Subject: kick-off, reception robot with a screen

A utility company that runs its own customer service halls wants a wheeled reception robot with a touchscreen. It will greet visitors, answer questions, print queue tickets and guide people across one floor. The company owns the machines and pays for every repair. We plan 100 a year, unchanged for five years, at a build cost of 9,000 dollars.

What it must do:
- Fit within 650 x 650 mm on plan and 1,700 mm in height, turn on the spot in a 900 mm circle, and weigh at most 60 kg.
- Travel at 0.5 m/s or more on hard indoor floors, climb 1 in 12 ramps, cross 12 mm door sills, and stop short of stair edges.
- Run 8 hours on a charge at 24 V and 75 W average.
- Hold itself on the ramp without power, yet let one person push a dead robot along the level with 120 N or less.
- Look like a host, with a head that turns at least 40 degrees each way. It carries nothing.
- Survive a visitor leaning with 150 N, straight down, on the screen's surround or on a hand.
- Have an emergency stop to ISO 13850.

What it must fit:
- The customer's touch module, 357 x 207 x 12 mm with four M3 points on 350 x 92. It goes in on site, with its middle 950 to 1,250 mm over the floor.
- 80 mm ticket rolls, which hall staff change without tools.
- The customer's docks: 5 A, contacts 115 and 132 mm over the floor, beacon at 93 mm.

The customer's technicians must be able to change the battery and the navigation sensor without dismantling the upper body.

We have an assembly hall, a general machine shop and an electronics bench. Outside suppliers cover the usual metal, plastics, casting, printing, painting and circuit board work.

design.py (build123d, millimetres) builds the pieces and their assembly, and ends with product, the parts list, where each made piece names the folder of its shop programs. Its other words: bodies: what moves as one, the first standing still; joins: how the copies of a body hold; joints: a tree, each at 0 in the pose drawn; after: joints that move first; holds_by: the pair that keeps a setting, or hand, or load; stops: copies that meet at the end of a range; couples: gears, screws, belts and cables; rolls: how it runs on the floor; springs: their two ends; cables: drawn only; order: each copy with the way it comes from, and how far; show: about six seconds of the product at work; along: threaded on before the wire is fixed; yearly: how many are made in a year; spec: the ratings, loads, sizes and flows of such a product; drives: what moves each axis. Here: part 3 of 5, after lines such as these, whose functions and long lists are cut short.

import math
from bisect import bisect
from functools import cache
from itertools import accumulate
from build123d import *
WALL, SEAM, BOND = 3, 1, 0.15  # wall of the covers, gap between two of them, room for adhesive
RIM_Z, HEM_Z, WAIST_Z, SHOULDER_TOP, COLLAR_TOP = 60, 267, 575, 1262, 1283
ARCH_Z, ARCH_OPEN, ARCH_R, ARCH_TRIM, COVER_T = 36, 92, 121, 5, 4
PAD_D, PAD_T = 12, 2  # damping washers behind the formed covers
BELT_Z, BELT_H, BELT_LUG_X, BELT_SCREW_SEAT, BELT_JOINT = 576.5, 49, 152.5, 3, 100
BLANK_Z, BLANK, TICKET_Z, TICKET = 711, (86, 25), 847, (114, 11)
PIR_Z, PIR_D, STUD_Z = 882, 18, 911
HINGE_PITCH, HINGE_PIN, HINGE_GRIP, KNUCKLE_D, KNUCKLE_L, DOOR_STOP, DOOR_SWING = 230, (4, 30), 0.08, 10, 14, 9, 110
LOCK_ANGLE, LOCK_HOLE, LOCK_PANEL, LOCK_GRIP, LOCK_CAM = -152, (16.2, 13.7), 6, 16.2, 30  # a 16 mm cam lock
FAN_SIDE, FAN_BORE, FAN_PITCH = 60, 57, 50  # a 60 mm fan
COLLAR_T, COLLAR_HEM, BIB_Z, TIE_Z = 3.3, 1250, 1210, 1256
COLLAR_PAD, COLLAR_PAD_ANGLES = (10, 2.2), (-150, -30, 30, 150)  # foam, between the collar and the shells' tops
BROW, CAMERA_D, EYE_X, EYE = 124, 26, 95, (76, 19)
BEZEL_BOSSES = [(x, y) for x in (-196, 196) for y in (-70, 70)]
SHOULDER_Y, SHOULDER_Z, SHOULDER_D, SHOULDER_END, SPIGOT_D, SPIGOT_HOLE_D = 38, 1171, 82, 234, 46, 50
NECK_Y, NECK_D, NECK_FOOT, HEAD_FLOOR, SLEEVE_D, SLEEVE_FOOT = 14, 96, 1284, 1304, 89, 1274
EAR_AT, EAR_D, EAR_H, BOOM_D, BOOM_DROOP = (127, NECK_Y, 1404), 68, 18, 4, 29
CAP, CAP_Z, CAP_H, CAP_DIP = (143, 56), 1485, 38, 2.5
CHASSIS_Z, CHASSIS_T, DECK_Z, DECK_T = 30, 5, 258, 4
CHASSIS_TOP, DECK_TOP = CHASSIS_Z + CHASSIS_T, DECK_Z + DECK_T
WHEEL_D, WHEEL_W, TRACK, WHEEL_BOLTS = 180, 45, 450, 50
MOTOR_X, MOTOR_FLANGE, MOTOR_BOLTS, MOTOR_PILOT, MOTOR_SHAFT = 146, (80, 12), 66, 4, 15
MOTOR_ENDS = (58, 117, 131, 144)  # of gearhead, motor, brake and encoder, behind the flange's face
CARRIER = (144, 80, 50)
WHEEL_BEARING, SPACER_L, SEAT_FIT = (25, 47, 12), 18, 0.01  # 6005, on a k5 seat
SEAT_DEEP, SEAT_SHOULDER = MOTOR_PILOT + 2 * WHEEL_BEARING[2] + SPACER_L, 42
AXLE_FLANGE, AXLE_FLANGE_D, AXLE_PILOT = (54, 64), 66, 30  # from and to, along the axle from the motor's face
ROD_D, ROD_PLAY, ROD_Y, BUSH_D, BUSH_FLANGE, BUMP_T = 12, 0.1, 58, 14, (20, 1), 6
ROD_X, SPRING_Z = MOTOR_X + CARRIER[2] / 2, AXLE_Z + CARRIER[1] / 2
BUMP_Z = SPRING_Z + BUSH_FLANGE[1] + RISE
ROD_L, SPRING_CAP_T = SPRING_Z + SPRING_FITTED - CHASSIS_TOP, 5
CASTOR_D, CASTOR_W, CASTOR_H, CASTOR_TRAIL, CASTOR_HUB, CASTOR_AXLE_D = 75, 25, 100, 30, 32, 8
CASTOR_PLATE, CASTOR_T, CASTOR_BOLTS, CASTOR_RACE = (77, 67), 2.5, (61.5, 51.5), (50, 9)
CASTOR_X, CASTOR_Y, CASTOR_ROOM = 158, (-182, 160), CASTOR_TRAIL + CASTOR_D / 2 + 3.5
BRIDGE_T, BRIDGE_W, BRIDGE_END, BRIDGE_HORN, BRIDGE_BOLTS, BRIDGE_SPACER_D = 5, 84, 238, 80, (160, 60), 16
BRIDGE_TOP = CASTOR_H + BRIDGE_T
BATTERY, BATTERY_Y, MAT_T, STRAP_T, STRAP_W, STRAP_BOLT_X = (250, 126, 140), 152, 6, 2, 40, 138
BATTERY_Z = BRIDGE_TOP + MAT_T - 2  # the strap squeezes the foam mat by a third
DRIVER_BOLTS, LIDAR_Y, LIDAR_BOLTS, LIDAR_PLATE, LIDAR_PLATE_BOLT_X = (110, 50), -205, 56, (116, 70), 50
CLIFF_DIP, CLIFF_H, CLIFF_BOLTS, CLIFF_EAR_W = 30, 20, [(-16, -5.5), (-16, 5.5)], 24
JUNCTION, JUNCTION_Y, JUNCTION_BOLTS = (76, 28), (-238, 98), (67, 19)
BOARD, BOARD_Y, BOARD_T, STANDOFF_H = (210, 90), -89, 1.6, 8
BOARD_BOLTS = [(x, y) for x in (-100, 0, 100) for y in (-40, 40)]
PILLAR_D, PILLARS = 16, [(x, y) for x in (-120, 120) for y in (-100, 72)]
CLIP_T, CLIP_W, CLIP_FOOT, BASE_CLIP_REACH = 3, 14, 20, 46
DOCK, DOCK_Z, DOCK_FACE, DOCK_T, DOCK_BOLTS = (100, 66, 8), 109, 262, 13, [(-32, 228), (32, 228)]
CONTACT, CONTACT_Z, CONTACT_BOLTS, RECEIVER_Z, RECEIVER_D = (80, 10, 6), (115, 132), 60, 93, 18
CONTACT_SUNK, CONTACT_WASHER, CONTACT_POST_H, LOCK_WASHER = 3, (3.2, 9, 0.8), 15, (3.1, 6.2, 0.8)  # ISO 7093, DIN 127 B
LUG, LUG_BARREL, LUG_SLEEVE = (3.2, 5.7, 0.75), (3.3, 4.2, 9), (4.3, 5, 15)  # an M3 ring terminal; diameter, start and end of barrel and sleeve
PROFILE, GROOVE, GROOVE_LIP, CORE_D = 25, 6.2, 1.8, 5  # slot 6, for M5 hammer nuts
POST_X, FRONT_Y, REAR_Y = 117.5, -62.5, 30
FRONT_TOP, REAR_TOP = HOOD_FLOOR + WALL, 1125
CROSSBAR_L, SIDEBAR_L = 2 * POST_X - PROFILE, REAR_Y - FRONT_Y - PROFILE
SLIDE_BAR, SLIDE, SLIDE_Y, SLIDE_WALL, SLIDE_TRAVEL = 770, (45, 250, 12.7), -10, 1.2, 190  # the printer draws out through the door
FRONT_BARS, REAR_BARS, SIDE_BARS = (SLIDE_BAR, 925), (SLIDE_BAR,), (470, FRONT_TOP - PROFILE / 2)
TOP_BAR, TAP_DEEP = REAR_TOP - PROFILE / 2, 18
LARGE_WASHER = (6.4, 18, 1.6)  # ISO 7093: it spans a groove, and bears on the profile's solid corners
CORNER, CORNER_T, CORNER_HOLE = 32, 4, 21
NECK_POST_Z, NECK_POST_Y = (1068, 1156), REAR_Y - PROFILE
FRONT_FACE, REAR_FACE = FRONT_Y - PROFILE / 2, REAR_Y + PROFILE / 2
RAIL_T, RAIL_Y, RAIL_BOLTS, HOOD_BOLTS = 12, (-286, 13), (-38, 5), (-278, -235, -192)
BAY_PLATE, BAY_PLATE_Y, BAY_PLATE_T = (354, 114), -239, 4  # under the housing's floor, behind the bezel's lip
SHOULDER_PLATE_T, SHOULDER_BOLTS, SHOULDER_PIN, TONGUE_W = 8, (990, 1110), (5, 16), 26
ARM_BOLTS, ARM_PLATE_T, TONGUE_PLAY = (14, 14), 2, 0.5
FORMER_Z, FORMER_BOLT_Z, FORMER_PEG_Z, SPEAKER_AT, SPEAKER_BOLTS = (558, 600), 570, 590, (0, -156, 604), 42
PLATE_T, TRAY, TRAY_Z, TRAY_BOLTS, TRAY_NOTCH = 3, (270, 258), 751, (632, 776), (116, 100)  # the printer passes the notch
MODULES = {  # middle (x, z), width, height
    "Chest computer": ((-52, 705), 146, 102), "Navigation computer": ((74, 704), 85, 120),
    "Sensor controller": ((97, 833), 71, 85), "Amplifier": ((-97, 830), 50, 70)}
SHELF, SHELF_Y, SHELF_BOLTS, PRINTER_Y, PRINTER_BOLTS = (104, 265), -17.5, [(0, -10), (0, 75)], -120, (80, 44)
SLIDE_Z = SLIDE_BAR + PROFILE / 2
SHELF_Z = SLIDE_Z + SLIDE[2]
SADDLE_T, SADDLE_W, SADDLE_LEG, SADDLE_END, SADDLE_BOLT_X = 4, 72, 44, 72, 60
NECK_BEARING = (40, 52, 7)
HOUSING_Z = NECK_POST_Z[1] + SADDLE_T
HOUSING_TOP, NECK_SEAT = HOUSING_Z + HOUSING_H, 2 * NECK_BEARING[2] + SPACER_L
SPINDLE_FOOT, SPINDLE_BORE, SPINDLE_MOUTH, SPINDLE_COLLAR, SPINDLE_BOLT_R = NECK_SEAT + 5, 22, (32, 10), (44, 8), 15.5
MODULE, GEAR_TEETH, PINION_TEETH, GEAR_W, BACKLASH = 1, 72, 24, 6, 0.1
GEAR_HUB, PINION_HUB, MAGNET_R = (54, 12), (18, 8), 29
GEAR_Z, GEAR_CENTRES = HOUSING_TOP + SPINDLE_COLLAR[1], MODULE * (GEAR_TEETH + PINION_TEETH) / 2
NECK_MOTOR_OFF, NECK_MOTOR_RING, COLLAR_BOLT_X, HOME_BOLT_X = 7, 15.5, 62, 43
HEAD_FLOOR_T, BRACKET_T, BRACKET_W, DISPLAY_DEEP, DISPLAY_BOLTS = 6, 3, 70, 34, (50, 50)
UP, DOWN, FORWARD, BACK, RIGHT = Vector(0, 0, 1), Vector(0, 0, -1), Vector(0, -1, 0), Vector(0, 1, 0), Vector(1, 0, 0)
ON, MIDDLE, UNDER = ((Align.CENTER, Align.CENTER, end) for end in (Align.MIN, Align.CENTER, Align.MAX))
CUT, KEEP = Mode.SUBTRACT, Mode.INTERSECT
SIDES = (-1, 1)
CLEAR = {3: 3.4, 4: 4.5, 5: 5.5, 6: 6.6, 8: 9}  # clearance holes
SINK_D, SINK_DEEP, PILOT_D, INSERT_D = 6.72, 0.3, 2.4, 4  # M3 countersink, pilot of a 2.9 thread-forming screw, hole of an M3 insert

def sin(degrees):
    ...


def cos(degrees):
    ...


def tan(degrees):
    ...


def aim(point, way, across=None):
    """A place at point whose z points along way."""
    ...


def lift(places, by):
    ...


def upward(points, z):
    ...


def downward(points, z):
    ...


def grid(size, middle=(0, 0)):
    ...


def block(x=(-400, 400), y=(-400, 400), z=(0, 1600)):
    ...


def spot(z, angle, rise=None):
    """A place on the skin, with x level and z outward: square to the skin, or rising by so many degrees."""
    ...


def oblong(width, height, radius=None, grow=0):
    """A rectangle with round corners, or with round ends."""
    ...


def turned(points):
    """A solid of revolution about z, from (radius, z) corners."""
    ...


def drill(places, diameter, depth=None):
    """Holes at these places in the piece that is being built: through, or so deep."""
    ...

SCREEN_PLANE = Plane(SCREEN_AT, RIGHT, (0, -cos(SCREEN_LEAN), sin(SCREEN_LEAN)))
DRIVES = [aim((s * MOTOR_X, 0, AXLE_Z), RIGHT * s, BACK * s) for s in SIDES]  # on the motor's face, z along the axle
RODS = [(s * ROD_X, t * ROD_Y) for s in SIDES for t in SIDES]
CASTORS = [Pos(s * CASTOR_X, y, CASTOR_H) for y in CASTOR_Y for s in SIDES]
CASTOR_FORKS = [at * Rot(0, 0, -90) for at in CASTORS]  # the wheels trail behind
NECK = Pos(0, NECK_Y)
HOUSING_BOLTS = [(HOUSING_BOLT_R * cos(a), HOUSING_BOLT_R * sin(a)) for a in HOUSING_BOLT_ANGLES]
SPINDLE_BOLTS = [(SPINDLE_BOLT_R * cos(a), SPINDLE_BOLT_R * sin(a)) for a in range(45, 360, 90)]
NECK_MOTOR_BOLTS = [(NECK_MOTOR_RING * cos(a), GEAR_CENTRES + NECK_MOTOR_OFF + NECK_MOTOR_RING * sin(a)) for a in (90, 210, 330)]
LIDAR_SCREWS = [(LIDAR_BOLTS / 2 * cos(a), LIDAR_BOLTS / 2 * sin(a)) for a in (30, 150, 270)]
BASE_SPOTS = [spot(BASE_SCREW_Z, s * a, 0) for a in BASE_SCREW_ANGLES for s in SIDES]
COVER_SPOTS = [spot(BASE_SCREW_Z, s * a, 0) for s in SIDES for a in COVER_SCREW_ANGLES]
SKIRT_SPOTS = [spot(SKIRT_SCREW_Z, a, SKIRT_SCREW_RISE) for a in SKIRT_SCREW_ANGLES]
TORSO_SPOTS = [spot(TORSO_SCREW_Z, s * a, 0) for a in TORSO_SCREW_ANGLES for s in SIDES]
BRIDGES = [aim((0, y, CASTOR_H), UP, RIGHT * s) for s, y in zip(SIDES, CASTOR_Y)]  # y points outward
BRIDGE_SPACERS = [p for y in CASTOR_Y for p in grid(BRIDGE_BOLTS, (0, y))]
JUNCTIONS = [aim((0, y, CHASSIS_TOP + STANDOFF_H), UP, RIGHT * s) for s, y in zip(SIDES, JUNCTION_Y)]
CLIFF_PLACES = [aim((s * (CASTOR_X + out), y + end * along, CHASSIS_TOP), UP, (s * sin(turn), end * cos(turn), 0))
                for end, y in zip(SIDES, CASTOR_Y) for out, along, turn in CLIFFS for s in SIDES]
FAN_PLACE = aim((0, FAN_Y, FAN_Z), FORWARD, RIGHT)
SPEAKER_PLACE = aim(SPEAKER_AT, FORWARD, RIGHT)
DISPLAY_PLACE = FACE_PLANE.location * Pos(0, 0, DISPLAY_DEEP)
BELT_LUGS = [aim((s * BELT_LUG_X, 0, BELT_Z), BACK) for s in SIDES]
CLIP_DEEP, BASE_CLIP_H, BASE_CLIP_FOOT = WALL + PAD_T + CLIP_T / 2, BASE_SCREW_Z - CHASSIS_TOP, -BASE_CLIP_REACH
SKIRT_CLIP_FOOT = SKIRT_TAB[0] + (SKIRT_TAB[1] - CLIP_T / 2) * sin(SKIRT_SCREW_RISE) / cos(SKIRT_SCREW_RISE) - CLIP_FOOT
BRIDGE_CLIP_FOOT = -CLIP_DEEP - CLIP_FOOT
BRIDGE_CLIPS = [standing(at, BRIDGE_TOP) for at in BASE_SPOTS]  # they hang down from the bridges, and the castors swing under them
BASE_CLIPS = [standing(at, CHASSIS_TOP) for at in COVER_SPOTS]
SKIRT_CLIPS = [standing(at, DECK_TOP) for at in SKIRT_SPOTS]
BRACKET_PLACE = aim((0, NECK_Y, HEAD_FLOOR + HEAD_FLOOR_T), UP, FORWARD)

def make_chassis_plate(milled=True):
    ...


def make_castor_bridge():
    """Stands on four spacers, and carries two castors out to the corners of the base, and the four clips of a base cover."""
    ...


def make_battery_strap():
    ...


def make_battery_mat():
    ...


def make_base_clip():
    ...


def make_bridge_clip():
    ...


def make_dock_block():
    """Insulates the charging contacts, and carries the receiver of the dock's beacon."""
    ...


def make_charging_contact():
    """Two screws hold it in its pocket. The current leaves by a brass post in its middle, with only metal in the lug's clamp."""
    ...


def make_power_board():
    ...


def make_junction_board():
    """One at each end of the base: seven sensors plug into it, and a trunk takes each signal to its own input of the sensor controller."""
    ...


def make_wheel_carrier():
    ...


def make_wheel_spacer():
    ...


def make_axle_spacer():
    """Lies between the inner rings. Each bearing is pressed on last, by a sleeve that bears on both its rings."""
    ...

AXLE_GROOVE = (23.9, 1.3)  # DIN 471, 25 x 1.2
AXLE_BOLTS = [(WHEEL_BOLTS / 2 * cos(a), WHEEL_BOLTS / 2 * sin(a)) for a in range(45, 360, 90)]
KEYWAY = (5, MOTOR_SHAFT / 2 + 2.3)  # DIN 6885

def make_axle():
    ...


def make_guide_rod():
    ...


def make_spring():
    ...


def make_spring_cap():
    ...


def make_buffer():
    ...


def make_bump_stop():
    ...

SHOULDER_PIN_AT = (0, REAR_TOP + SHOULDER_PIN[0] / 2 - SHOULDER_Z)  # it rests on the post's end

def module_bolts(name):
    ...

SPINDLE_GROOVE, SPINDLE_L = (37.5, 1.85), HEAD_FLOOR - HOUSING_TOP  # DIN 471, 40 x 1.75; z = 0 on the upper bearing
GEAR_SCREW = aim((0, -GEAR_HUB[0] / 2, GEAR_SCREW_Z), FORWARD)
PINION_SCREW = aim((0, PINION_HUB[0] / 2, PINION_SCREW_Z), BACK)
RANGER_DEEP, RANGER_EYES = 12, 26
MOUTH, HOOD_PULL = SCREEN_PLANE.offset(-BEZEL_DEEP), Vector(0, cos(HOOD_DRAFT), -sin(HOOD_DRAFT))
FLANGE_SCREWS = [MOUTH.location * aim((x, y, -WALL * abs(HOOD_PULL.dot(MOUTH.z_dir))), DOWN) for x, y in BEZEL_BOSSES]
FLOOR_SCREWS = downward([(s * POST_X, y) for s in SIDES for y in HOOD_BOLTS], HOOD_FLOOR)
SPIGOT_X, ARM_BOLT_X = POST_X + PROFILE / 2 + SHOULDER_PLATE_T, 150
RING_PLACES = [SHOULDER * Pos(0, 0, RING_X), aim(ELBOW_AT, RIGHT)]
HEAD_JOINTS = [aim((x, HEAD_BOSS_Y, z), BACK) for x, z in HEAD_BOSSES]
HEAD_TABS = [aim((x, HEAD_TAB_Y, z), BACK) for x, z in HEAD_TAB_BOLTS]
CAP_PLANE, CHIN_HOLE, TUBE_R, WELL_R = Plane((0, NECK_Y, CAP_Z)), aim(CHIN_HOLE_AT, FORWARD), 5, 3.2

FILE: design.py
def make_neck_sleeve():
    """Sits on the spindle's end; the head's shells close round it."""
    r, top, socket = SLEEVE_D / 2, HEAD_FLOOR + HEAD_FLOOR_T, NECK_BEARING[0] / 2 + 0.15
    with BuildPart() as sleeve:
        add(turned([(r, SLEEVE_FOOT), (r, top), (SPINDLE_BORE / 2, top), (SPINDLE_BORE / 2, HEAD_FLOOR), (socket, HEAD_FLOOR), (socket, HEAD_FLOOR - 5.4),
                    (socket + 0.6, HEAD_FLOOR - 6), (socket + 4, HEAD_FLOOR - 6), (socket + 4, HEAD_FLOOR), (r - WALL, HEAD_FLOOR), (r - WALL, SLEEVE_FOOT)]))
        drill(upward(SPINDLE_BOLTS, top), CLEAR[4], HEAD_FLOOR_T)
    return sleeve.part


BOOM_Z, BOOM_SEAT, BOOM_REACH, BOOM_BEND, BOOM_TIP = 7.5, 22, 88, (72, 36), 30  # in the left ear's coordinates


def make_ear():
    with BuildPart() as ear:
        with BuildSketch(Plane.XZ):
            with BuildLine():
                dome = Spline((EAR_D / 2 - 3, 11), (26, 12.8), (19, 13.5))
                crown = ThreePointArc((17, 14), (10, EAR_H - 1.3), (0, EAR_H))
                Polyline(dome @ 1, (19, 12), (17, 12), crown @ 0)  # a groove round the crown
                Polyline(crown @ 1, (0, 4), (20, 4), (EAR_D / 2 - WALL, 2), (EAR_D / 2 - WALL, -2), (EAR_D / 2, -2), (EAR_D / 2, 5), (EAR_D / 2 - 2, 5), dome @ 0)
            make_face()
        revolve(axis=Axis.Z)
        drill([aim((EAR_D / 2 + 1, 0, BOOM_Z), RIGHT)], BOOM_D + 0.2, EAR_D / 2 + 1 - BOOM_SEAT)  # takes the boom
    return ear.part


def make_boom():
    """Starts at the origin along x, and bends toward -z."""
    angle, radius = BOOM_BEND
    with BuildPart() as boom:
        with BuildLine(Plane.XZ):
            Line((0, 0), (BOOM_REACH, 0))
            JernArc((BOOM_REACH, 0), (1, 0), radius, -angle)
            corner = (BOOM_REACH + radius * sin(angle), radius * (cos(angle) - 1))
            PolarLine(corner, BOOM_TIP, -angle)
        with BuildSketch(Plane.YZ):
            Circle(BOOM_D / 2)
        sweep()
    return boom.part


def make_head_cap():
    """Holds the microphone array."""
    saddle = (CAP[0] / 2 - 7) ** 2 / (2 * CAP_DIP)
    with BuildPart() as cap:
        extrude(oblong(*CAP), CAP_H + 2, UP)
        with Locations((0, 0, CAP_H - CAP_DIP + saddle)):  # the top dips toward its middle
            Cylinder(saddle, 2 * CAP[1], rotation=(90, 0, 0), mode=CUT)
        fillet(cap.faces().sort_by(Axis.Z)[-1].edges(), 7)
        extrude(oblong(*CAP, grow=-3.5), CAP_H - 6, UP, mode=CUT)
        with Locations(*[(s * 45, 0, CAP_H - 6) for s in SIDES]):  # pads for the board
            Box(6, 30, 2, align=UNDER)
        drill([(x, y) for x in range(-36, 37, 6) for y in (-6, 0, 6)], 3)
    return cap.part


# ---------------------------------------------------------------- bought: fasteners
HEADS = {  # diameter, height, key
    "ISO4762": {3: (5.5, 3, 2.5), 4: (7, 4, 3), 5: (8.5, 5, 4), 6: (10, 6, 5)},
    "ISO7380": {3: (5.7, 1.65, 2), 4: (7.6, 2.2, 2.5), 5: (9.5, 2.75, 3), 6: (10.5, 3.3, 4), 8: (14, 4.4, 5)},
    "ISO10642": {3: (SINK_D, 1.86, 2)}, "ISO4026": {3: (3, 2, 1.5), 4: (4, 2.5, 2)}, "TAPPING": {2.9: (5.5, 2.4, 2), 3.5: (6.6, 2.9, 2.5)}}


def screw_size(name):
    standard, size = name.split()
    return standard, *(float(v) for v in size.lstrip("M").split("x"))


@cache
def screw(name):
    standard, d, length = screw_size(name)
    across, high, key = HEADS[standard][d]
    r, big = d / 2, across / 2
    head = {
        "ISO4762": [(r, 0), (big, 0), (big, 0.9 * high), (big - 0.1 * high, high)],
        "ISO7380": [(r, 0), (big, 0), (big, 0.2 * high), (0.82 * big, 0.65 * high), (0.5 * big, high)],
        "TAPPING": [(r, 0), (big, 0), (big, 0.58 * high), (0.65 * big, high)],
        "ISO10642": [(r, -high), (big, 0)], "ISO4026": [(r, 0)]}[standard]
    point = [(0.3, -length), (r, 0.8 * d - length)] if standard == "TAPPING" else [(0.8 * r, -length), (r, 0.2 * r - length)]
    with BuildPart() as piece:
        add(turned([(0, -length), *point, *head, (0, head[-1][1])]))
        with BuildSketch(Plane.XY.offset(head[-1][1])):
            RegularPolygon(key / 2, 6, major_radius=False)
        extrude(amount=-0.6 * high, mode=CUT)
    return piece.part


@cache
def washer(bore, outside, high):
    return turned([(bore / 2, 0), (outside / 2, 0), (outside / 2, high), (bore / 2, high)])


@cache
def pin(diameter, length, lead):
    r = diameter / 2
    return turned([(0, 0), (r - lead, 0), (r, lead), (r, length - lead), (r - lead, length), (0, length)])


@cache
def make_insert():
    return turned([(1.5, 0), (1.5, -4), (INSERT_D / 2, -4), (INSERT_D / 2, 0)])


@cache
def make_hammer_nut():
    with BuildPart() as nut:
        for length, high in ((10, -3.1), (5.8, 1.3)):
            with BuildSketch() as plan:
                Rectangle(5.8, length)
                fillet([v for v in plan.vertices() if v.X * v.Y > 0], 2.61)  # so that it turns one way, and stops
            extrude(amount=high)
        with BuildSketch(Plane.YZ):
            Polygon((-4, -3.1), (4, -3.1), (5, -2.1), (5, 2), (-5, 2), (-5, -2.1), align=None)
        extrude(amount=3, both=True, mode=KEEP)
        with Locations(*[(0, s * 3.1, -3.1) for s in SIDES]):  # its spring leaf bears on the groove's floor
            Box(4, 0.3, 1.8, align=UNDER)
        drill([(0, 0)], 5)
    return nut.part


@cache
def make_corner_bracket():
    """Its legs run along x and z from the corner."""
    with BuildPart() as bracket:
        with BuildSketch(Plane.XZ):
            Polygon((0, 0), (CORNER, 0), (CORNER, CORNER_T), (CORNER_T, CORNER), (0, CORNER), align=None)
        extrude(amount=PROFILE / 2 - 1, both=True)
        add(block((CORNER_T, CORNER), (-8.5, 8.5), (CORNER_T, CORNER)), mode=CUT)
        drill(CORNER_HOLES, CLEAR[5])
    return bracket.part


@cache
def standoff(high):
    with BuildPart() as post:
        with BuildSketch():
            RegularPolygon(2.75, 6, major_radius=False, rotation=30)
        extrude(amount=high)
        Cylinder(1.5, 6, align=UNDER)
        drill([(0, 0, high)], 3, 6)
    return post.part


@cache
def lug_tube(bore, outside, start, end):
    return aim((start, 0, LUG_BARREL[0] / 2), RIGHT) * washer(bore, outside, end - start)


def make_ring_terminal():
    """The wire leaves along x."""
    barrel = lug_tube(LUG_BARREL[0] - 2 * LUG[2], *LUG_BARREL)
    with BuildPart() as lug:
        with BuildSketch():
            Circle(LUG[1] / 2)
            Rectangle(LUG_SLEEVE[1] - 0.2, 2.8, align=(Align.MIN, Align.CENTER))
            Circle(LUG[0] / 2, mode=CUT)
        extrude(amount=LUG[2])
        add(barrel)
    return lug.part


def make_terminal_sleeve():
    tube = lug_tube(LUG_BARREL[0] + 0.06, *LUG_SLEEVE)
    with BuildPart() as sleeve:
        add(tube)
        fillet(sleeve.edges().filter_by(GeomType.CIRCLE).group_by(Axis.X)[-1].sort_by(SortBy.RADIUS)[-1], 0.2)
    return sleeve.part


CIRCLIPS = {"axle": (AXLE_GROOVE[0], 1.2, 4.4, 3, 2, 4, 4.2), "spindle": (SPINDLE_GROOVE[0], 1.75, 6, 4.4, 2.5, 5, 5.6)}  # DIN 471


@cache
def circlip(shaft):
    groove, thickness, lug, width, hole, lug_width, gap = CIRCLIPS[shaft]
    inner, across = groove / 2, (gap + lug_width) / 2
    with BuildPart() as ring:
        with BuildSketch() as flat:
            with Locations((0, 0.2 * width)):
                Circle(inner + 0.8 * width)
            with Locations(*[(s * across, -0.6 * inner) for s in SIDES]):
                Rectangle(lug_width, inner + lug, align=(Align.CENTER, Align.MAX))
            Circle(inner + lug, mode=KEEP)
            Circle(inner, mode=CUT)
            Rectangle(gap, inner + 2 * lug, align=(Align.CENTER, Align.MAX), mode=CUT)
            fillet(flat.vertices(), 0.15 * width)
            with Locations(*[(s * across, -math.sqrt((inner + lug - hole) ** 2 - across ** 2)) for s in SIDES]):  # for the pliers
                Circle(hole / 2, mode=CUT)
        extrude(amount=thickness)
    return ring.part


@cache
def grommet(hole, bore, panel):
    r, inner = hole / 2, bore / 2
    return turned([(inner, 2), (inner, -panel - 3), (r - 0.5, -panel - 3), (r + 0.7, -panel), (r, -panel), (r, 0), (r + 1.5, 0), (r + 1.5, 2)])


@cache
def make_hinge_pin():
    diameter, length = HINGE_PIN
    with BuildPart() as slotted:
        add(pin(diameter, length, 0.4))
        drill([(0, 0)], 0.6 * diameter)
        add(block((-0.25, 0.25), (-diameter, 0)), mode=CUT)
    return slotted.part


def make_slide_channel():
    wide, long, high = SLIDE
    with BuildPart() as channel:
        Box(wide, long, high - 2, align=ON)
        with Locations((0, SLIDE_WALL, SLIDE_WALL)):
            Box(wide - 2 * SLIDE_WALL, long, high - 2 - 2 * SLIDE_WALL, align=ON, mode=CUT)
            Box(wide - 8, long, high, align=ON, mode=CUT)
        drill(SLIDE_BOLTS, CLEAR[5])
    return channel.part


def make_slide_runner():
    wide, long, high = SLIDE
    with BuildPart() as runner:
        with Locations((0, SLIDE_WALL / 2, high)):
            Box(wide - 12, long - SLIDE_WALL, high - 3, align=UNDER)
        with Locations(*[(s * (wide / 2 - SLIDE_WALL - 2.55), SLIDE_WALL / 2, (high - 2) / 2) for s in SIDES]):  # the rows of balls
            Box(5, long - SLIDE_WALL, high - 2 * SLIDE_WALL - 2.1)
        Box(wide - 14.4, long, high - 3, align=ON, mode=CUT)
        drill(SLIDE_BOLTS, 11)  # the channel's screws pass here
        drill(RUNNER_THREADS, 4)
    return runner.part


def make_lock_barrel():
    with BuildPart() as barrel:
        Cylinder(8, LOCK_GRIP - 0.2, align=UNDER)
        Box(16, LOCK_HOLE[1] - 0.2, 40, mode=KEEP)
        add(turned([(0, 0), (9.5, 0), (9.5, 1.2), (8.7, 2), (0, 2)]))
        drill([(0, 0)], 11.1)
    return barrel.part


def make_lock_plug():
    with BuildPart() as plug:
        with Locations((0, 0, 2)):
            Cylinder(5.5, LOCK_GRIP + 2, align=UNDER)
        Box(2.3, 6.8, 29, mode=CUT)  # keyway
    return plug.part


def make_lock_cam():
    with BuildPart() as cam:
        extrude(Pos((LOCK_CAM - 6.5) / 2, 0) * oblong(LOCK_CAM + 6.5, 13, 3), 2, DOWN)
        Cylinder(4, 5.5, align=UNDER)  # its screw's head
    return cam.part

@cache
def panel_nut(flats, high):
    """For an M16 x 1 barrel; it hangs from z = 0."""
    with BuildPart() as nut:
        with BuildSketch():
            RegularPolygon(flats / 2, 6, major_radius=False)
            Circle(8, mode=CUT)
        extrude(amount=-high)
    return nut.part


# ---------------------------------------------------------------- bought: drive parts
@cache
def outer_ring(bearing, parting, land):
    """With balls and seals, which lie in from its faces."""
    big, wide = bearing[1] / 2, bearing[2]
    side = [(parting / 2 + 0.1, 0.3), (land / 2, 0.3), (land / 2, 0), (big, 0)]
    return turned(side + [(r, wide - z) for r, z in side[::-1]])


@cache
def make_bush():
    return turned([(ROD_D / 2, 1), (ROD_D / 2, -14), (BUSH_D / 2 - 0.5, -14), (BUSH_D / 2, -13.2), (BUSH_D / 2, 0), (10, 0), (10, 1)])


@cache
def make_gearmotor():
    (side, thick), (gearhead, stator, brake, encoder) = MOTOR_FLANGE, MOTOR_ENDS
    with BuildPart() as motor:
        extrude(oblong(side, side, 7), thick, DOWN)
        add(turned([(0, 0), (0, -encoder), (20, -encoder), (22, 2 - encoder), (22, -brake), (26, -brake), (26, -stator), (34, -stator),
                    (36, 2 - stator), (36, -gearhead), (38, -gearhead), (38, 0)]))
        add(washer(38, WHEEL_BEARING[1] - 0.04, MOTOR_PILOT))
        with Locations(MOTOR_PLUG):
            Box(16, 12, 12, align=UNDER)
        with Locations(BRAKE_PLUG):
            Box(9, 7, 10, align=UNDER)
        drill(grid((MOTOR_BOLTS, MOTOR_BOLTS)), CLEAR[5])
        drill([(0, 0)], MOTOR_SHAFT + 0.06, 10)
        drill([(0, 0, -9.95)], 30.2, 10.1)  # the output wheel
    return motor.part


@cache
def make_key():
    with BuildPart() as key:
        extrude(oblong(20, KEYWAY[0]), KEYWAY[0], UP)
    return key.part


@cache
def make_gearmotor_shaft():
    with BuildPart() as shaft:
        with Locations((0, 0, -20)):
            add([pin(MOTOR_SHAFT - 0.02, 55, 0.5), pin(30, 10, 0.5)])
        add(KEY_PLACE * make_key(), mode=CUT)
    return shaft.part


WHEEL_SPAN = [TRACK / 2 - MOTOR_X + s * WHEEL_W / 2 for s in SIDES]
WEB_TOP, RIM_R = AXLE_FLANGE[1] + 6, 75


@cache
def make_wheel_rim():
    (low, high), web, pilot = WHEEL_SPAN, AXLE_FLANGE[1], AXLE_PILOT / 2 + 0.02
    with BuildPart() as wheel:
        add(turned([(pilot, web), (71, web), (71, low), (RIM_R, low), (RIM_R, high), (71, high), (71, WEB_TOP), (pilot, WEB_TOP)]))
        drill(AXLE_BOLTS, CLEAR[6])
        drill(PolarLocations(52, 6).locations, 26)
    return wheel.part


@cache
def make_tyre():
    with BuildPart() as tyre:
        with Locations((0, 0, WHEEL_SPAN[0])):
            add(washer(2 * RIM_R, WHEEL_D, WHEEL_W))
        fillet(tyre.edges().filter_by(GeomType.CIRCLE).group_by(SortBy.RADIUS)[-1], 8)
    return tyre.part


CASTOR_AXLE, CASTOR_CROWN = aim((-CASTOR_TRAIL, 0, CASTOR_D / 2 - CASTOR_H), BACK, RIGHT), -CASTOR_T - CASTOR_RACE[1]


@cache
def make_castor_plate():
    race, rivet = -CASTOR_T - 0.45 * CASTOR_RACE[1], CASTOR_CROWN - CASTOR_T - 0.2
    with BuildPart() as plate:
        extrude(oblong(*CASTOR_PLATE, 2.5 * CASTOR_T), CASTOR_T, DOWN)
        add(turned([(0, -1), (0, rivet - 2.4), (4.8, rivet - 2.4), (7.4, rivet), (5, rivet), (5, race), (23, race), (18, -CASTOR_T), (18, -1)]))  # race and king pin
        drill([(0, 0)], 12.8, CASTOR_T / 2)  # the pin's head lies sunk
        drill(grid(CASTOR_BOLTS), 8.2)
    return plate.part


@cache
def make_castor_fork():
    axle, r, top, wide = CASTOR_AXLE.position, CASTOR_RACE[0] / 2, CASTOR_CROWN, CASTOR_HUB + 2 * CASTOR_T
    with BuildPart() as fork:
        with BuildSketch(Plane.YZ), Locations((0, top - CASTOR_H)):  # bent sheet: a crown and two legs
            RectangleRounded(wide, 2 * CASTOR_H, 2.5 * CASTOR_T)
            RectangleRounded(CASTOR_HUB, 2 * (CASTOR_H - CASTOR_T), 1.5 * CASTOR_T, mode=CUT)
        extrude(amount=CASTOR_D, both=True)
        with BuildSketch(Plane.XZ):
            with Locations((axle.X, axle.Z)):
                Circle(1.3 * CASTOR_AXLE_D)
            with Locations((0, top - CASTOR_RACE[1] / 2)):
                Rectangle(*CASTOR_RACE)
            make_hull()
        extrude(amount=CASTOR_D, both=True, mode=KEEP)
        add(turned([(0, top), (r, top), (r - 2, top + CASTOR_RACE[1] / 2), (0, top + CASTOR_RACE[1] / 2)]))
        drill([(0, 0)], 10.2, 20)
        with Locations(CASTOR_AXLE):
            Cylinder(CASTOR_AXLE_D / 2, wide + 1.6 * CASTOR_AXLE_D)
        for s in SIDES:  # bolt head and nut
            with BuildSketch(Plane(axle + BACK * s * wide / 2, RIGHT, BACK * s)):
                RegularPolygon(0.8 * CASTOR_AXLE_D, 6, major_radius=False)
            extrude(amount=0.65 * CASTOR_AXLE_D)
    return fork.part


@cache
def make_castor_wheel():
    with BuildPart() as wheel:
        with Locations(CASTOR_AXLE):
            Cylinder(CASTOR_D / 2, CASTOR_W)
            fillet(wheel.edges().filter_by(GeomType.CIRCLE), 4)
            with Locations(*[(0, 0, s * CASTOR_W / 2) for s in SIDES]):  # rim and web lie in from the tread
                Cylinder(0.38 * CASTOR_D, 0.06 * CASTOR_W, mode=CUT)
                Cylinder(0.33 * CASTOR_D, 0.6 * CASTOR_W, mode=CUT)
            Cylinder(9.2, CASTOR_HUB - 0.4)
            Cylinder(CASTOR_AXLE_D / 2 + 0.1, CASTOR_HUB, mode=CUT)
    return wheel.part


NECK_MOTOR_THREADS = [(NECK_MOTOR_RING * cos(a), NECK_MOTOR_RING * sin(a) - NECK_MOTOR_OFF) for a in range(30, 360, 60)]


def make_neck_motor():
    with BuildPart() as motor:
        with Locations((0, -NECK_MOTOR_OFF)):  # gearbox, motor, encoder
            add(turned([(0, 0), (0, -70.3), (7, -70.3), (7, -61.4), (16.25, -61.4), (16.25, -57.3), (17.25, -56), (17.25, -26.5), (18.5, -26.5), (18.5, 0)]))
        with Locations((0, -NECK_MOTOR_OFF - 11, -59.8)):
            Box(15, 6, 7, align=UNDER)
        Cylinder(6, 6, align=ON)
        drill([(0, 0, 6)], 6.06, 12)
        drill(NECK_MOTOR_THREADS, 3, 3.5)
    return motor.part


def make_neck_motor_shaft():
    with BuildPart() as shaft:
        with Locations((0, 0, -5.9)):
            add(pin(5.99, 26.9, 0.5))
        add(block((-4, 4), (2.5, 4), (9, 22)), mode=CUT)
    return shaft.part


# ---------------------------------------------------------------- bought: electrics
def make_battery():
    with BuildPart() as battery:
        Box(*BATTERY, align=ON)
        fillet(battery.edges(), 4)
        with Locations(BATTERY_PLUG, GAUGE_PLUG):
            Box(16, 9, 10, align=UNDER)
    return battery.part


def make_motor_driver():
    with BuildPart() as driver:
        extrude(oblong(DRIVER_BOLTS[0] + 12, 70, 3), 3, UP)
        Box(96, 70, 26, align=ON)
        with Locations(*[(x, 0, 26) for x in range(-42, 43, 12)]):  # fins
            Box(2, 70, 8, align=ON)
        with Locations(*DRIVER_PLUGS.values()):
            Box(16, 10, 8, align=UNDER)
        with Locations(*BRAKE_OUTPUTS):
            Box(9, 7, 8, align=UNDER)
        drill(grid(DRIVER_BOLTS), CLEAR[4])
    return driver.part


def make_lidar():
    """It hangs from z = 0."""
    with BuildPart() as lidar:
        add(turned([(0, 0), (0, -41), (32, -41), (35, -38), (35, -19), (38, -17), (38, 0)]))
        with Locations(LIDAR_PLUG):
            Box(12, 7, 8, align=UNDER)
        drill(LIDAR_SCREWS, 3, 5)
    return lidar.part


@cache
def make_ranger():
    with BuildPart() as ranger:
        with Locations((0, 0, -RANGER_DEEP)):
            Box(45, 20, 1.6, align=UNDER)
            Box(12, 6, 8, align=UNDER)  # socket
        with Locations(*[(s * RANGER_EYES / 2, 0, -RANGER_DEEP) for s in SIDES]):
            Cylinder(8, RANGER_DEEP - 0.8, align=ON)
    return ranger.part


@cache
def make_cliff_sensor():
    """Overhangs the chassis along x, and looks down through its slanted face.

    Of the two at each castor, one sees the floor 169 ahead of it, and the other 72 outboard of the tyre; the robot stops in 135.
    """
    with BuildPart() as sensor:
        with BuildSketch(Plane.XZ):
            Polygon((-21, 0), (0, 0), (10, 10 / tan(CLIFF_DIP)), (10, CLIFF_H), (-10, CLIFF_H), (-10, 3), (-21, 3), align=None)
        extrude(amount=10, both=True)
        with Locations(CLIFF_PLUG):
            Box(6, 10, 4, align=UNDER)
        drill(CLIFF_BOLTS, CLEAR[3])
    return sensor.part


def make_dock_receiver():
    """Its window lies 1 behind the dock's face."""
    return turned([(0, -1), (RECEIVER_D / 2, -1), (RECEIVER_D / 2, -DOCK_T), (12, -DOCK_T), (12, -DOCK_T - 5), (0, -DOCK_T - 5)])


MODULE_FEET, MODULE_TOP = 6, 7.6


def module(name):
    """A bought board on its own feet, with a heat sink and a row of sockets along its top and bottom edges."""
    _, width, height = MODULES[name]
    feet = grid((width - 8, height - 8))
    with BuildPart() as board:
        with Locations(*feet):
            Cylinder(3, MODULE_FEET, align=ON)
        with Locations((0, 0, MODULE_FEET)):
            Box(width, height, MODULE_TOP - MODULE_FEET, align=ON)
            Box(0.4 * width, 0.4 * height, 5, align=ON)
        with Locations(*[(k * 0.06 * width, 0, MODULE_FEET) for k in range(-3, 4)]):
            Box(1.2, 0.4 * height, 0.14 * width, align=ON)
        with Locations(*[(x, s * (height / 2 - 6), MODULE_FEET) for s in SIDES for x in module_sockets(name)]):
            Box(SOCKET_PITCH - 2, 12, 10, align=ON)
        drill(feet, 3.2)
    return board.part


def module_sockets(name):
    count = (MODULES[name][1] - 16) // SOCKET_PITCH
    return [(k - (count - 1) / 2) * SOCKET_PITCH for k in range(count)]


def make_printer():
    with BuildPart() as printer:
        Box(104, 76, 64, align=ON)
        fillet(printer.edges().filter_by(Axis.Z), 4)
        with Locations((0, -38, TICKET_Z - SHELF_Z - PLATE_T)):  # the ticket's chute
            Box(TICKET[0] - 12, 31, TICKET[1] - 3)
            Box(84, 40, 1.5, mode=CUT)
        with Locations(aim((0, 68, 48), RIGHT)):  # paper roll on its arms
            Cylinder(32, 80)
        with Locations(*[(s * 42, 56, 48) for s in SIDES]):
            Box(4, 40, 16)
        drill([aim((x, y, 0), DOWN) for x, y in grid(PRINTER_BOLTS)], 4, 6)
    return printer.part


def make_speaker():
    with BuildPart() as speaker:
        extrude(oblong(52, 52, 5), 0.8, UP)
        add(turned([(0, 0), (0, -32), (19, -32), (19, -29), (20, -29), (20, -21), (19, -21), (19, -18), (22, -18), (23.4, 0)]))
        add(turned([(0, 1), (0, -11), (8.6, -14), (20, 0), (20, 1)]), mode=CUT)
        drill(grid((SPEAKER_BOLTS, SPEAKER_BOLTS)), 3.4)
    return speaker.part


FAN_T, GUARD_T = 15, 1


def make_fan():
    with BuildPart() as fan:
        extrude(oblong(FAN_SIDE, FAN_SIDE, 4), FAN_T, UP)
        drill([(0, 0)], FAN_BORE)
        Cylinder(14.5, 14.5, align=ON)
        with PolarLocations(21.5, 3, -90):  # struts
            Box(16, 3.8, 2.4, align=ON)
        with PolarLocations(20.5, 7), Locations((0, 0, 8.5)):  # blades
            Box(13, 14, 1, rotation=(38, 0, 0))
        drill(grid((FAN_PITCH, FAN_PITCH)), 4.3)
    return fan.part


def make_fan_guard():
    with BuildPart() as guard:
        with BuildSketch():
            RectangleRounded(FAN_SIDE, FAN_SIDE, 4)
            for radius in (28, 22, 16, 10):
                Circle(radius, mode=CUT)
                Circle(radius - 4.5)
            with PolarLocations(0, 2, 45, 180):
                Rectangle(60, 2)
        extrude(amount=GUARD_T)
        drill(grid((FAN_PITCH, FAN_PITCH)), 4.3)
    return guard.part


def make_stop_body():
    return turned([(0, -13), (11, -13), (11, 0), (14.75, 0), (14.75, 10), (13.75, 11), (9.15, 11), (9.15, 5), (0, 5)])


def make_stop_head():
    with BuildPart() as head:
        add(turned([(0, 10.2), (9, 10.2), (9, 20), (20, 20), (20, 39), (0, 39)]))
        fillet(head.edges().group_by(Axis.Z)[-1], 9.5)
    return head.part


def make_stop_nut():
    with BuildPart() as nut, Locations((0, 0, -5)):
        Cylinder(14.5, 6)
        with PolarLocations(14.5, 12):
            Cylinder(1.45, 6, mode=CUT)
        Cylinder(11, 6, mode=CUT)
    return nut.part


def make_stop_contacts():
    with BuildPart() as contacts:
        with Locations((0, 0, -13)):
            Box(29.5, 29.5, 6, align=UNDER)
        with Locations(*[(s * 5, 0, -19) for s in SIDES]):
            Box(9.7, 38, 28, align=UNDER)
    return contacts.part


def make_reset_body():
    return turned([(0, -RESET_DEEP), (7, -RESET_DEEP), (7, -15), (8, -15), (8, 0), (9, 0), (9, 1.2), (8.2, 2), (6.1, 2), (6.1, -3.1), (0, -3.1)])


def make_reset_button():
    return turned([(0, -0.5), (6, -0.5), (6, 2), (5.7, 2.3), (0, 2.3)])


def make_switch_body():
    with BuildPart() as body:
        add(turned([(0, -17), (11.35, -17), (11.35, 0), (13, 0), (13, 1.2), (12, 2.2), (0, 2.2)]))
        with BuildSketch(Plane.XZ):  # sprung wings
            half = [(11.5, -0.8), (11.5, -2), (12.25, -2.9), (11.15, -16)]
            Polygon(*half[::-1], *[(-x, z) for x, z in half], align=None)
        extrude(amount=2.5, both=True)
        Sphere(9.8, mode=CUT)
        with Locations(*[(0, s * 3.5, -17) for s in SIDES]):
            Box(6.3, 0.8, 8, align=UNDER)
    return body.part


def make_switch_rocker():
    r, tip = 9.6, 10
    with BuildPart() as rocker, Locations(Rot(tip, 0, 0)):
        Sphere(r)
        with Locations((0, 0, -r / 2)):
            Box(2 * r, 2 * r, r, align=UNDER, mode=CUT)
        for side, align in ((1, Align.MIN), (-1, Align.MAX)):
            with Locations(Location((0, 0, 2), (side * tip, 0, 0))):
                Box(3 * r, 3 * r, 2 * r, align=(Align.CENTER, align, Align.MIN), mode=CUT)
    return rocker.part


def make_screen_socket():
    """Power, video and touch for the chest screen."""
    with BuildPart() as socket:
        Box(2 * SOCKET_BOLT_X + 14, 24, 3, align=ON)
        Box(54, 24, 22, align=ON)
        with Locations(*[(x, -12, 12) for x in (-18, 0, 18)]):
            Box(14, 16, 6, mode=CUT)
        drill([(s * SOCKET_BOLT_X, 0) for s in SIDES], CLEAR[5])
    return socket.part


def make_face_display():
    with BuildPart() as display:
        with Locations((0, 0, -6)):
            Box(184, 114, 5, align=UNDER)
        Box(110, 70, 6, align=UNDER)
        drill(grid(DISPLAY_BOLTS), 3, 5)
    return display.part


def make_camera():
    with BuildPart() as camera:
        r = CAMERA_D / 2 - 0.1
        add(turned([(0, -WALL), (r, -WALL), (r, 0.5), (r - 1, 1.5), (7, 1.5), (6, -1), (0, -0.5)]))
        with Locations((0, 0, -WALL)):
            Box(38, CAMERA_D, 10, align=UNDER)
    return camera.part


@cache
def make_presence_sensor():
    with BuildPart() as sensor:
        with Locations((0, 0, -WALL)):
            Box(44, 17, 8, align=UNDER)
        with Locations(*[(s * 10, 0, -WALL) for s in SIDES]):  # sender and receiver
            Cylinder(4.5, 0.8, align=ON)
    return sensor.part


def make_motion_sensor():
    r = PIR_D / 2 - 0.1
    with BuildPart() as sensor:
        add(turned([(0, -14), (12, -14), (12, -WALL - 0.5), (r, -WALL - 0.5), (r, 5), (0, 5)]))
        fillet(sensor.edges().group_by(Axis.Z)[-1], 5)
    return sensor.part


def make_microphones():
    with BuildPart() as board:
        Box(96, 30, 3, align=UNDER)
        Box(12, 8, 8, align=UNDER)
    return board.part


def make_home_sensor():
    with BuildPart() as sensor:
        add(block((MAGNET_R - HOME_BOLT_X - 3, 12), (-5, 5), (0, 1.6)))
        with Locations((MAGNET_R - HOME_BOLT_X, 0), (9, 0)):  # Hall switch, socket
            Box(4, 4, 3.4, align=ON)
        drill([(0, 0)], 3.2)
    return sensor.part


# ---------------------------------------------------------------- places
def on_each(frames, places):
    return [frame * at for frame in frames for at in places]


KEY_PLACE = aim((MOTOR_SHAFT / 2 - 3, 0, 20), RIGHT, UP)
MOTOR_PLUG, BATTERY_PLUG, LIDAR_PLUG = aim((0, 46, -100), BACK, RIGHT), aim((-50, -BATTERY[1] / 2 - 8, 90), FORWARD, RIGHT), aim((0, 44, -9), BACK, RIGHT)
GAUGE_PLUG = BATTERY_PLUG * Pos(42, 0)
DRIVER_PLUGS = {name: aim((x, 43, 14), BACK, RIGHT) for name, x in (("left", -33), ("bus", -4), ("supply", 14), ("right", 33))}
BRAKE_PLUG, BRAKE_OUTPUTS = aim((0, 34, -sum(MOTOR_ENDS[1:3]) / 2), BACK, RIGHT), [aim((s * 56, 0, 14), RIGHT * s, BACK) for s in SIDES]
CLIFF_PLUG, LUG_MOUTH = Pos(-6, 0, CLIFF_H + 3), aim((LUG_SLEEVE[2], 0, LUG_BARREL[0] / 2), RIGHT)
SOCKET_PITCH, SOCKET_BOLT_X, RESET_DEEP = 11, 34, 26
SLIDE_BOLTS, RUNNER_THREADS = [(0, y - SLIDE_Y) for y in (FRONT_Y, REAR_Y)], [(x, y - SLIDE_Y) for x, y in SHELF_BOLTS]
CORNER_HOLES = [aim((CORNER_HOLE, 0, 0), UP, RIGHT), aim((0, 0, CORNER_HOLE), RIGHT, UP)]

BATTERY_BED, BATTERY_PLACE, DRIVER_PLACE = Pos(0, CASTOR_Y[1], BRIDGE_TOP), Pos(0, BATTERY_Y, BATTERY_Z), Pos(0, CASTOR_Y[0], BRIDGE_TOP)
BOARD_PLACE, LIDAR_PLACE = Pos(0, BOARD_Y, CHASSIS_TOP + STANDOFF_H), Pos(0, LIDAR_Y, DECK_Z - PLATE_T)
BOARD_SEATS = on_each([BOARD_PLACE], upward(BOARD_BOLTS, 0)) + on_each(JUNCTIONS, upward(grid(JUNCTION_BOLTS), 0))
CONTACTS, RECEIVER_PLACE = [aim((0, DOCK_FACE - CONTACT_SUNK, z), BACK, RIGHT) for z in CONTACT_Z], aim((0, DOCK_FACE, RECEIVER_Z), BACK, RIGHT)
CONTACT_SEATS = on_each(CONTACTS, downward([(s * CONTACT_BOLTS / 2, 0) for s in SIDES], CONTACT_SUNK - DOCK_T))
CONTACT_POSTS = [aim(at.position, FORWARD, RIGHT * s) for s, at in zip(SIDES, CONTACTS)]
LUGS = lift(CONTACT_POSTS, CONTACT_POST_H)
WHEEL_BEARINGS = on_each(DRIVES, [Pos(0, 0, MOTOR_PILOT), Pos(0, 0, SEAT_DEEP - WHEEL_BEARING[2])])
BUSHES = on_each(DRIVES, [aim((s * ROD_Y, t * CARRIER[1] / 2, CARRIER[2] / 2), BACK * t) for t in SIDES for s in SIDES])
FRONT_POSTS, REAR_POSTS = (upward([(s * POST_X, y) for s in SIDES], DECK_TOP) for y in (FRONT_Y, REAR_Y))
BARS = [(FRONT_Y, z) for z in FRONT_BARS] + [(REAR_Y, z) for z in REAR_BARS]
CROSSBARS = [aim((-CROSSBAR_L / 2, y, z), RIGHT, UP) for y, z in BARS + [(REAR_Y, TOP_BAR)]]
SIDEBARS = [aim((s * POST_X, FRONT_Y + PROFILE / 2, z), BACK, UP) for s in SIDES for z in SIDE_BARS]
CROSSBAR_WASHERS = [aim((s * (POST_X + PROFILE / 2), y, z), RIGHT * s) for y, z in BARS for s in SIDES]
SIDEBAR_WASHERS = [aim((s * POST_X, y, z), way) for y, way in ((FRONT_FACE, FORWARD), (REAR_FACE, BACK)) for s in SIDES for z in SIDE_BARS]
ROD_WASHERS = downward(RODS, CHASSIS_Z)
LARGE_WASHERS = ROD_WASHERS + SIDEBAR_WASHERS + CROSSBAR_WASHERS
CORNERS = [aim((s * CROSSBAR_L / 2, REAR_Y, TOP_BAR - PROFILE / 2), DOWN, RIGHT * -s) for s in SIDES]
SHOULDER_PLATES = [aim((s * (SPIGOT_X - SHOULDER_PLATE_T / 2) - SHOULDER_PLATE_T / 2, SHOULDER_Y, SHOULDER_Z), RIGHT, BACK) for s in SIDES]
SHOULDER_PINS = [aim((s * (SPIGOT_X - SHOULDER_PIN[1]), SHOULDER_Y + SHOULDER_PIN_AT[0], SHOULDER_Z + SHOULDER_PIN_AT[1]), RIGHT * s) for s in SIDES]
ARM_PLATES = [aim((s * ARM_BOLT_X, SHOULDER_Y, SHOULDER_Z), RIGHT * s, BACK) for s in SIDES]
TRAY_PLACE = aim((0, REAR_FACE + PLATE_T, TRAY_Z), FORWARD, RIGHT)
MODULE_PLACES = {name: aim((x, REAR_FACE + PLATE_T, z), BACK, -RIGHT) for name, ((x, z), _, _) in MODULES.items()}
PRINTER_PLACE, SOCKET_PLACE = Pos(0, PRINTER_Y, SHELF_Z + PLATE_T), Pos(0, FRONT_Y, FRONT_BARS[1] + PROFILE / 2)
NECK_BEARINGS = [NECK * Pos(0, 0, HOUSING_TOP - drop) for drop in (NECK_SEAT, NECK_BEARING[2])]
GEAR_PLACE, PLATE_TOP = NECK * Pos(0, 0, GEAR_Z), HOUSING_TOP + PLATE_T
NECK_MOTOR_PLACE = NECK * Pos(0, GEAR_CENTRES, HOUSING_TOP)
PINION_PLACE = NECK * Pos(0, GEAR_CENTRES, GEAR_Z) * Rot(0, 0, 180 / PINION_TEETH)
HOME_PLACE = NECK * Pos(HOME_BOLT_X, 0, PLATE_TOP)
EYES, CAMERA_PLACE = [SCREEN_PLANE.location * Pos(s * EYE_X, BROW) for s in SIDES], SCREEN_PLANE.location * Pos(0, BROW)
RINGS = [aim((s * at.position.X, at.position.Y, at.position.Z), RIGHT * s) for s in SIDES for at in RING_PLACES]
PADS = lift(BASE_SPOTS + COVER_SPOTS + SKIRT_SPOTS + TORSO_SPOTS, -WALL - PAD_T)
COLLAR_PADS = lift([spot((COLLAR_HEM + SHOULDER_TOP) / 2, a) for a in COLLAR_PAD_ANGLES], -0.05)
INSERTS = lift(TORSO_SPOTS, -WALL - PAD_T) + on_each([MOUTH.location], downward(BEZEL_BOSSES, 0))
MICROPHONE_PLACE = CAP_PLANE.location * Pos(0, 0, CAP_H - 8)

SLOTS = {  # where a hammer nut lies: on the profile's face, with x along the groove
    "corner": on_each(CORNERS, CORNER_HOLES),
    "former": [aim((s * POST_X, y, FORMER_BOLT_Z), way, UP) for y, way in ((FRONT_FACE, FORWARD), (REAR_FACE, BACK)) for s in SIDES],
    "neck post": [aim((0, REAR_Y - PROFILE / 2, TOP_BAR), FORWARD, RIGHT)],
    "saddle": upward([(s * SADDLE_BOLT_X, REAR_Y) for s in SIDES], REAR_TOP),
    "rail": [aim((s * POST_X, y, FRONT_TOP), UP, BACK) for s in SIDES for y in RAIL_BOLTS],
    "shoulder": [aim((s * (POST_X + PROFILE / 2), REAR_Y, z), RIGHT * s, UP) for s in SIDES for z in SHOULDER_BOLTS],
    "tray": [aim((s * POST_X, REAR_FACE, z), BACK, UP) for s in SIDES for z in TRAY_BOLTS],
    "slide": upward([(0, FRONT_Y), (0, REAR_Y)], SLIDE_Z),
    "socket": [SOCKET_PLACE * Pos(s * SOCKET_BOLT_X, 0) for s in SIDES]}
HAMMER_NUTS = lift([at for places in SLOTS.values() for at in places], -GROOVE_LIP)

SCREWS = {  # size, and where the heads seat; machine screws go in with threadlocker, and those that touch ABS have a nylon patch instead
    "Castor screw": ("ISO7380 M8x10", on_each(CASTORS, downward(grid(CASTOR_BOLTS), -CASTOR_T))),
    "Bridge screw": ("ISO4762 M6x75", downward(BRIDGE_SPACERS, CHASSIS_Z)),
    "Cliff sensor screw": ("ISO4762 M3x8", on_each(CLIFF_PLACES, upward(CLIFF_BOLTS, 3))),
    "Strap screw": ("ISO7380 M5x6", upward([(s * STRAP_BOLT_X, CASTOR_Y[1]) for s in SIDES], BRIDGE_TOP + STRAP_T)),
    "Driver screw": ("ISO4762 M4x8", on_each([DRIVER_PLACE], upward(grid(DRIVER_BOLTS), 3))),
    "Board screw": ("ISO4762 M3x6", lift(BOARD_SEATS, BOARD_T)),
    "Dock screw": ("ISO7380 M5x10", upward(DOCK_BOLTS, CHASSIS_TOP + 5)),
    "Contact screw": ("ISO4762 M3x16", lift(CONTACT_SEATS, CONTACT_WASHER[2])),
    "Terminal screw": ("ISO4762 M3x6", lift(LUGS, LUG[2] + LOCK_WASHER[2])),
    "Base clip screw": ("ISO7380 M5x8", on_each(BRIDGE_CLIPS, [Pos(BRIDGE_CLIP_FOOT, 0, CLIP_T)]) + on_each(BASE_CLIPS, [Pos(BASE_CLIP_FOOT, 0, CLIP_T)])),
    "Rod screw": ("ISO7380 M6x20", lift(ROD_WASHERS, LARGE_WASHER[2])),
    "Spring cap screw": ("ISO7380 M6x16", upward(RODS, CHASSIS_TOP + ROD_L + SPRING_CAP_T)),
    "Motor screw": ("ISO4762 M5x25", on_each(DRIVES, downward(grid((MOTOR_BOLTS, MOTOR_BOLTS)), -MOTOR_FLANGE[1]))),
    "Wheel screw": ("ISO4762 M6x16", on_each(DRIVES, upward(AXLE_BOLTS, WEB_TOP))),
    "Pillar screw": ("ISO7380 M8x20", downward(PILLARS, CHASSIS_Z) + upward(PILLARS, DECK_TOP)),
    "Lidar screw": ("ISO4762 M3x6", on_each([LIDAR_PLACE], upward(LIDAR_SCREWS, PLATE_T))),
    "Lidar plate screw": ("ISO4762 M4x8", on_each([LIDAR_PLACE], downward([(s * LIDAR_PLATE_BOLT_X, 0) for s in SIDES], 0))),
    "Skirt clip screw": ("ISO7380 M4x8", on_each(SKIRT_CLIPS, [Pos(SKIRT_CLIP_FOOT, 0, CLIP_T)])),
    "Post screw": ("ISO4762 M6x20", on_each(FRONT_POSTS + REAR_POSTS, downward([(0, 0)], -DECK_T))),
    "Crossbar screw": ("ISO7380 M6x40", lift(CROSSBAR_WASHERS, LARGE_WASHER[2])),
    "Side bar screw": ("ISO7380 M6x40", lift(SIDEBAR_WASHERS, LARGE_WASHER[2])),
    "Corner screw": ("ISO4762 M5x10", lift(SLOTS["corner"], CORNER_T)),
    "Former screw": ("ISO4762 M5x10", lift(SLOTS["former"], 5)),
    "Neck post screw": ("ISO7380 M5x30", lift(SLOTS["neck post"], PROFILE)),
    "Saddle screw": ("ISO4762 M5x10", lift(SLOTS["saddle"], SADDLE_T)),
    "Saddle top screw": ("ISO7380 M6x16", [Pos(0, NECK_POST_Y, HOUSING_Z)]),
    "Rail screw": ("ISO7380 M5x18", lift(SLOTS["rail"], RAIL_T)),
    "Shoulder screw": ("ISO4762 M5x14", lift(SLOTS["shoulder"], SHOULDER_PLATE_T)),
    "Tray screw": ("ISO7380 M5x8", lift(SLOTS["tray"], PLATE_T)),
    "Slide screw": ("ISO7380 M5x6", lift(SLOTS["slide"], SLIDE_WALL)),
    "Shelf screw": ("ISO7380 M4x8", upward(SHELF_BOLTS, SHELF_Z + PLATE_T)),
    "Socket screw": ("ISO7380 M5x8", lift(SLOTS["socket"], 3)),
    "Module screw": ("ISO4762 M3x10", [aim((x, REAR_FACE + PLATE_T + MODULE_TOP, z), BACK) for name in MODULES for x, z in module_bolts(name)]),
    "Printer screw": ("ISO7380 M4x8", on_each([PRINTER_PLACE], downward(grid(PRINTER_BOLTS), -PLATE_T))),
    "Speaker screw": ("TAPPING 2.9x9.5", on_each([SPEAKER_PLACE], upward(grid((SPEAKER_BOLTS, SPEAKER_BOLTS)), 0.8))),
    "Housing screw": ("ISO4762 M4x60", on_each([NECK], upward(HOUSING_BOLTS, PLATE_TOP))),
    "Neck motor screw": ("ISO4762 M3x6", on_each([NECK], upward(NECK_MOTOR_BOLTS, PLATE_TOP))),
    "Home sensor screw": ("ISO7380 M3x6", lift([HOME_PLACE], 1.6)),
    "Gear set screw": ("ISO4026 M4x10", [GEAR_PLACE * GEAR_SCREW]),
    "Pinion set screw": ("ISO4026 M3x6", lift([PINION_PLACE * PINION_SCREW], -0.5)),
    "Base screw": ("ISO10642 M3x8", lift(BASE_SPOTS, -SINK_DEEP)),
    "Wheel cover screw": ("ISO10642 M3x12", lift(COVER_SPOTS, COVER_T - SINK_DEEP)),
    "Skirt screw": ("ISO10642 M3x8", lift(SKIRT_SPOTS, -SINK_DEEP)),
    "Torso screw": ("ISO10642 M3x10", lift(TORSO_SPOTS, -SINK_DEEP)),
    "Fan screw": ("TAPPING 3.5x25", on_each([FAN_PLACE], upward(grid((FAN_PITCH, FAN_PITCH)), FAN_T + GUARD_T))),
    "Belt screw": ("TAPPING 2.9x9.5", lift(BELT_LUGS, BELT_SCREW_SEAT)),
    "Housing floor screw": ("ISO7380 M5x18", lift(FLOOR_SCREWS, BAY_PLATE_T)),
    "Bezel screw": ("ISO4762 M3x8", FLANGE_SCREWS),
    "Arm screw": ("ISO4762 M5x20", on_each(ARM_PLATES, upward(grid(ARM_BOLTS), ARM_PLATE_T))),
    "Collar screw": ("ISO4762 M3x8", on_each([NECK], upward([(s * COLLAR_BOLT_X, 0) for s in SIDES], PLATE_TOP + 5))),
    "Head screw": ("ISO4762 M4x16", on_each([BRACKET_PLACE], upward(SPINDLE_BOLTS, BRACKET_T))),

    "Display screw": ("ISO4762 M3x6", on_each([DISPLAY_PLACE], upward(grid(DISPLAY_BOLTS), BRACKET_T))),
    "Head tab screw": ("ISO4762 M3x6", lift(HEAD_TABS, WALL)),
    "Head shell screw": ("TAPPING 2.9x9.5", lift(HEAD_JOINTS, WALL))}


def at_each(places, piece):
    return [at * piece for at in places]


def screws(name):
    size, places = SCREWS[name]
    return at_each(places, screw(size))


if __name__ == "__main__":
    assembly = Compound(children=[
        Pos(0, 0, CHASSIS_Z) * make_chassis_plate(),  # Chassis plate-1
        *at_each(BRIDGES, make_castor_bridge()),  # Castor bridge
        *at_each(upward(BRIDGE_SPACERS, CHASSIS_TOP), washer(6.4, BRIDGE_SPACER_D, CASTOR_H - CHASSIS_TOP)),  # Bridge spacer
        *at_each(CASTORS, make_castor_plate()),  # Castor plate
        *at_each(CASTOR_FORKS, make_castor_fork()),  # Castor fork
        *at_each(CASTOR_FORKS, make_castor_wheel()),  # Castor wheel
        BATTERY_BED * make_battery_mat(),  # Battery mat-1
        BATTERY_PLACE * make_battery(),  # Battery-1
        Pos(0, CASTOR_Y[1], BRIDGE_TOP) * make_battery_strap(),  # Battery strap-1
        DRIVER_PLACE * make_motor_driver(),  # Motor driver-1
        *at_each(lift(BOARD_SEATS, -STANDOFF_H), standoff(STANDOFF_H)),  # Standoff
        BOARD_PLACE * make_power_board(),  # Power board-1
        *at_each(JUNCTIONS, make_junction_board()),  # Junction board
        Pos() * make_dock_block(),  # Dock block-1
        *at_each(CONTACTS, make_charging_contact()),  # Charging contact
        *at_each(CONTACT_SEATS, washer(*CONTACT_WASHER)),  # Dock washer
        *at_each(CONTACT_POSTS, standoff(CONTACT_POST_H)),  # Terminal post
        *at_each(LUGS, make_ring_terminal()),  # Ring terminal
        *at_each(LUGS, make_terminal_sleeve()),  # Terminal sleeve
        *at_each(lift(LUGS, LUG[2]), washer(*LOCK_WASHER)),  # Terminal washer
        RECEIVER_PLACE * make_dock_receiver(),  # Dock receiver-1
        *at_each(CLIFF_PLACES, make_cliff_sensor()),  # Cliff sensor
        *at_each(BRIDGE_CLIPS, make_bridge_clip()),  # Bridge clip
        *at_each(BASE_CLIPS, make_base_clip()),  # Base clip
        *at_each(upward(RODS, CHASSIS_TOP), make_guide_rod()),  # Guide rod
        *at_each(upward(RODS, CHASSIS_TOP), make_buffer()),  # Buffer
        *at_each(upward(RODS, BUMP_Z), make_bump_stop()),  # Bump stop
        *at_each(upward(RODS, SPRING_Z), make_spring()),  # Spring
        *at_each(upward(RODS, CHASSIS_TOP + ROD_L), make_spring_cap()),  # Spring cap
        *at_each(DRIVES, make_wheel_carrier()),  # Wheel carrier
        *at_each(BUSHES, make_bush()),  # Bush
        *at_each(WHEEL_BEARINGS, outer_ring(WHEEL_BEARING, 32, 40)),  # Wheel bearing outer ring
        *at_each(WHEEL_BEARINGS, washer(WHEEL_BEARING[0], 32, WHEEL_BEARING[2])),  # Wheel bearing inner ring
        *at_each(lift(DRIVES, MOTOR_PILOT + WHEEL_BEARING[2]), make_wheel_spacer()),  # Wheel bearing spacer
        *at_each(lift(DRIVES, MOTOR_PILOT + WHEEL_BEARING[2]), make_axle_spacer()),  # Axle spacer
        *at_each(DRIVES, make_axle()),  # Axle
        *at_each(lift(DRIVES, MOTOR_PILOT - CIRCLIPS["axle"][1]), circlip("axle")),  # Axle circlip
        *at_each(DRIVES, make_gearmotor()),  # Wheel gearmotor
        *at_each(DRIVES, make_gearmotor_shaft()),  # Wheel gearmotor shaft
        *at_each(on_each(DRIVES, [KEY_PLACE]), make_key()),  # Key
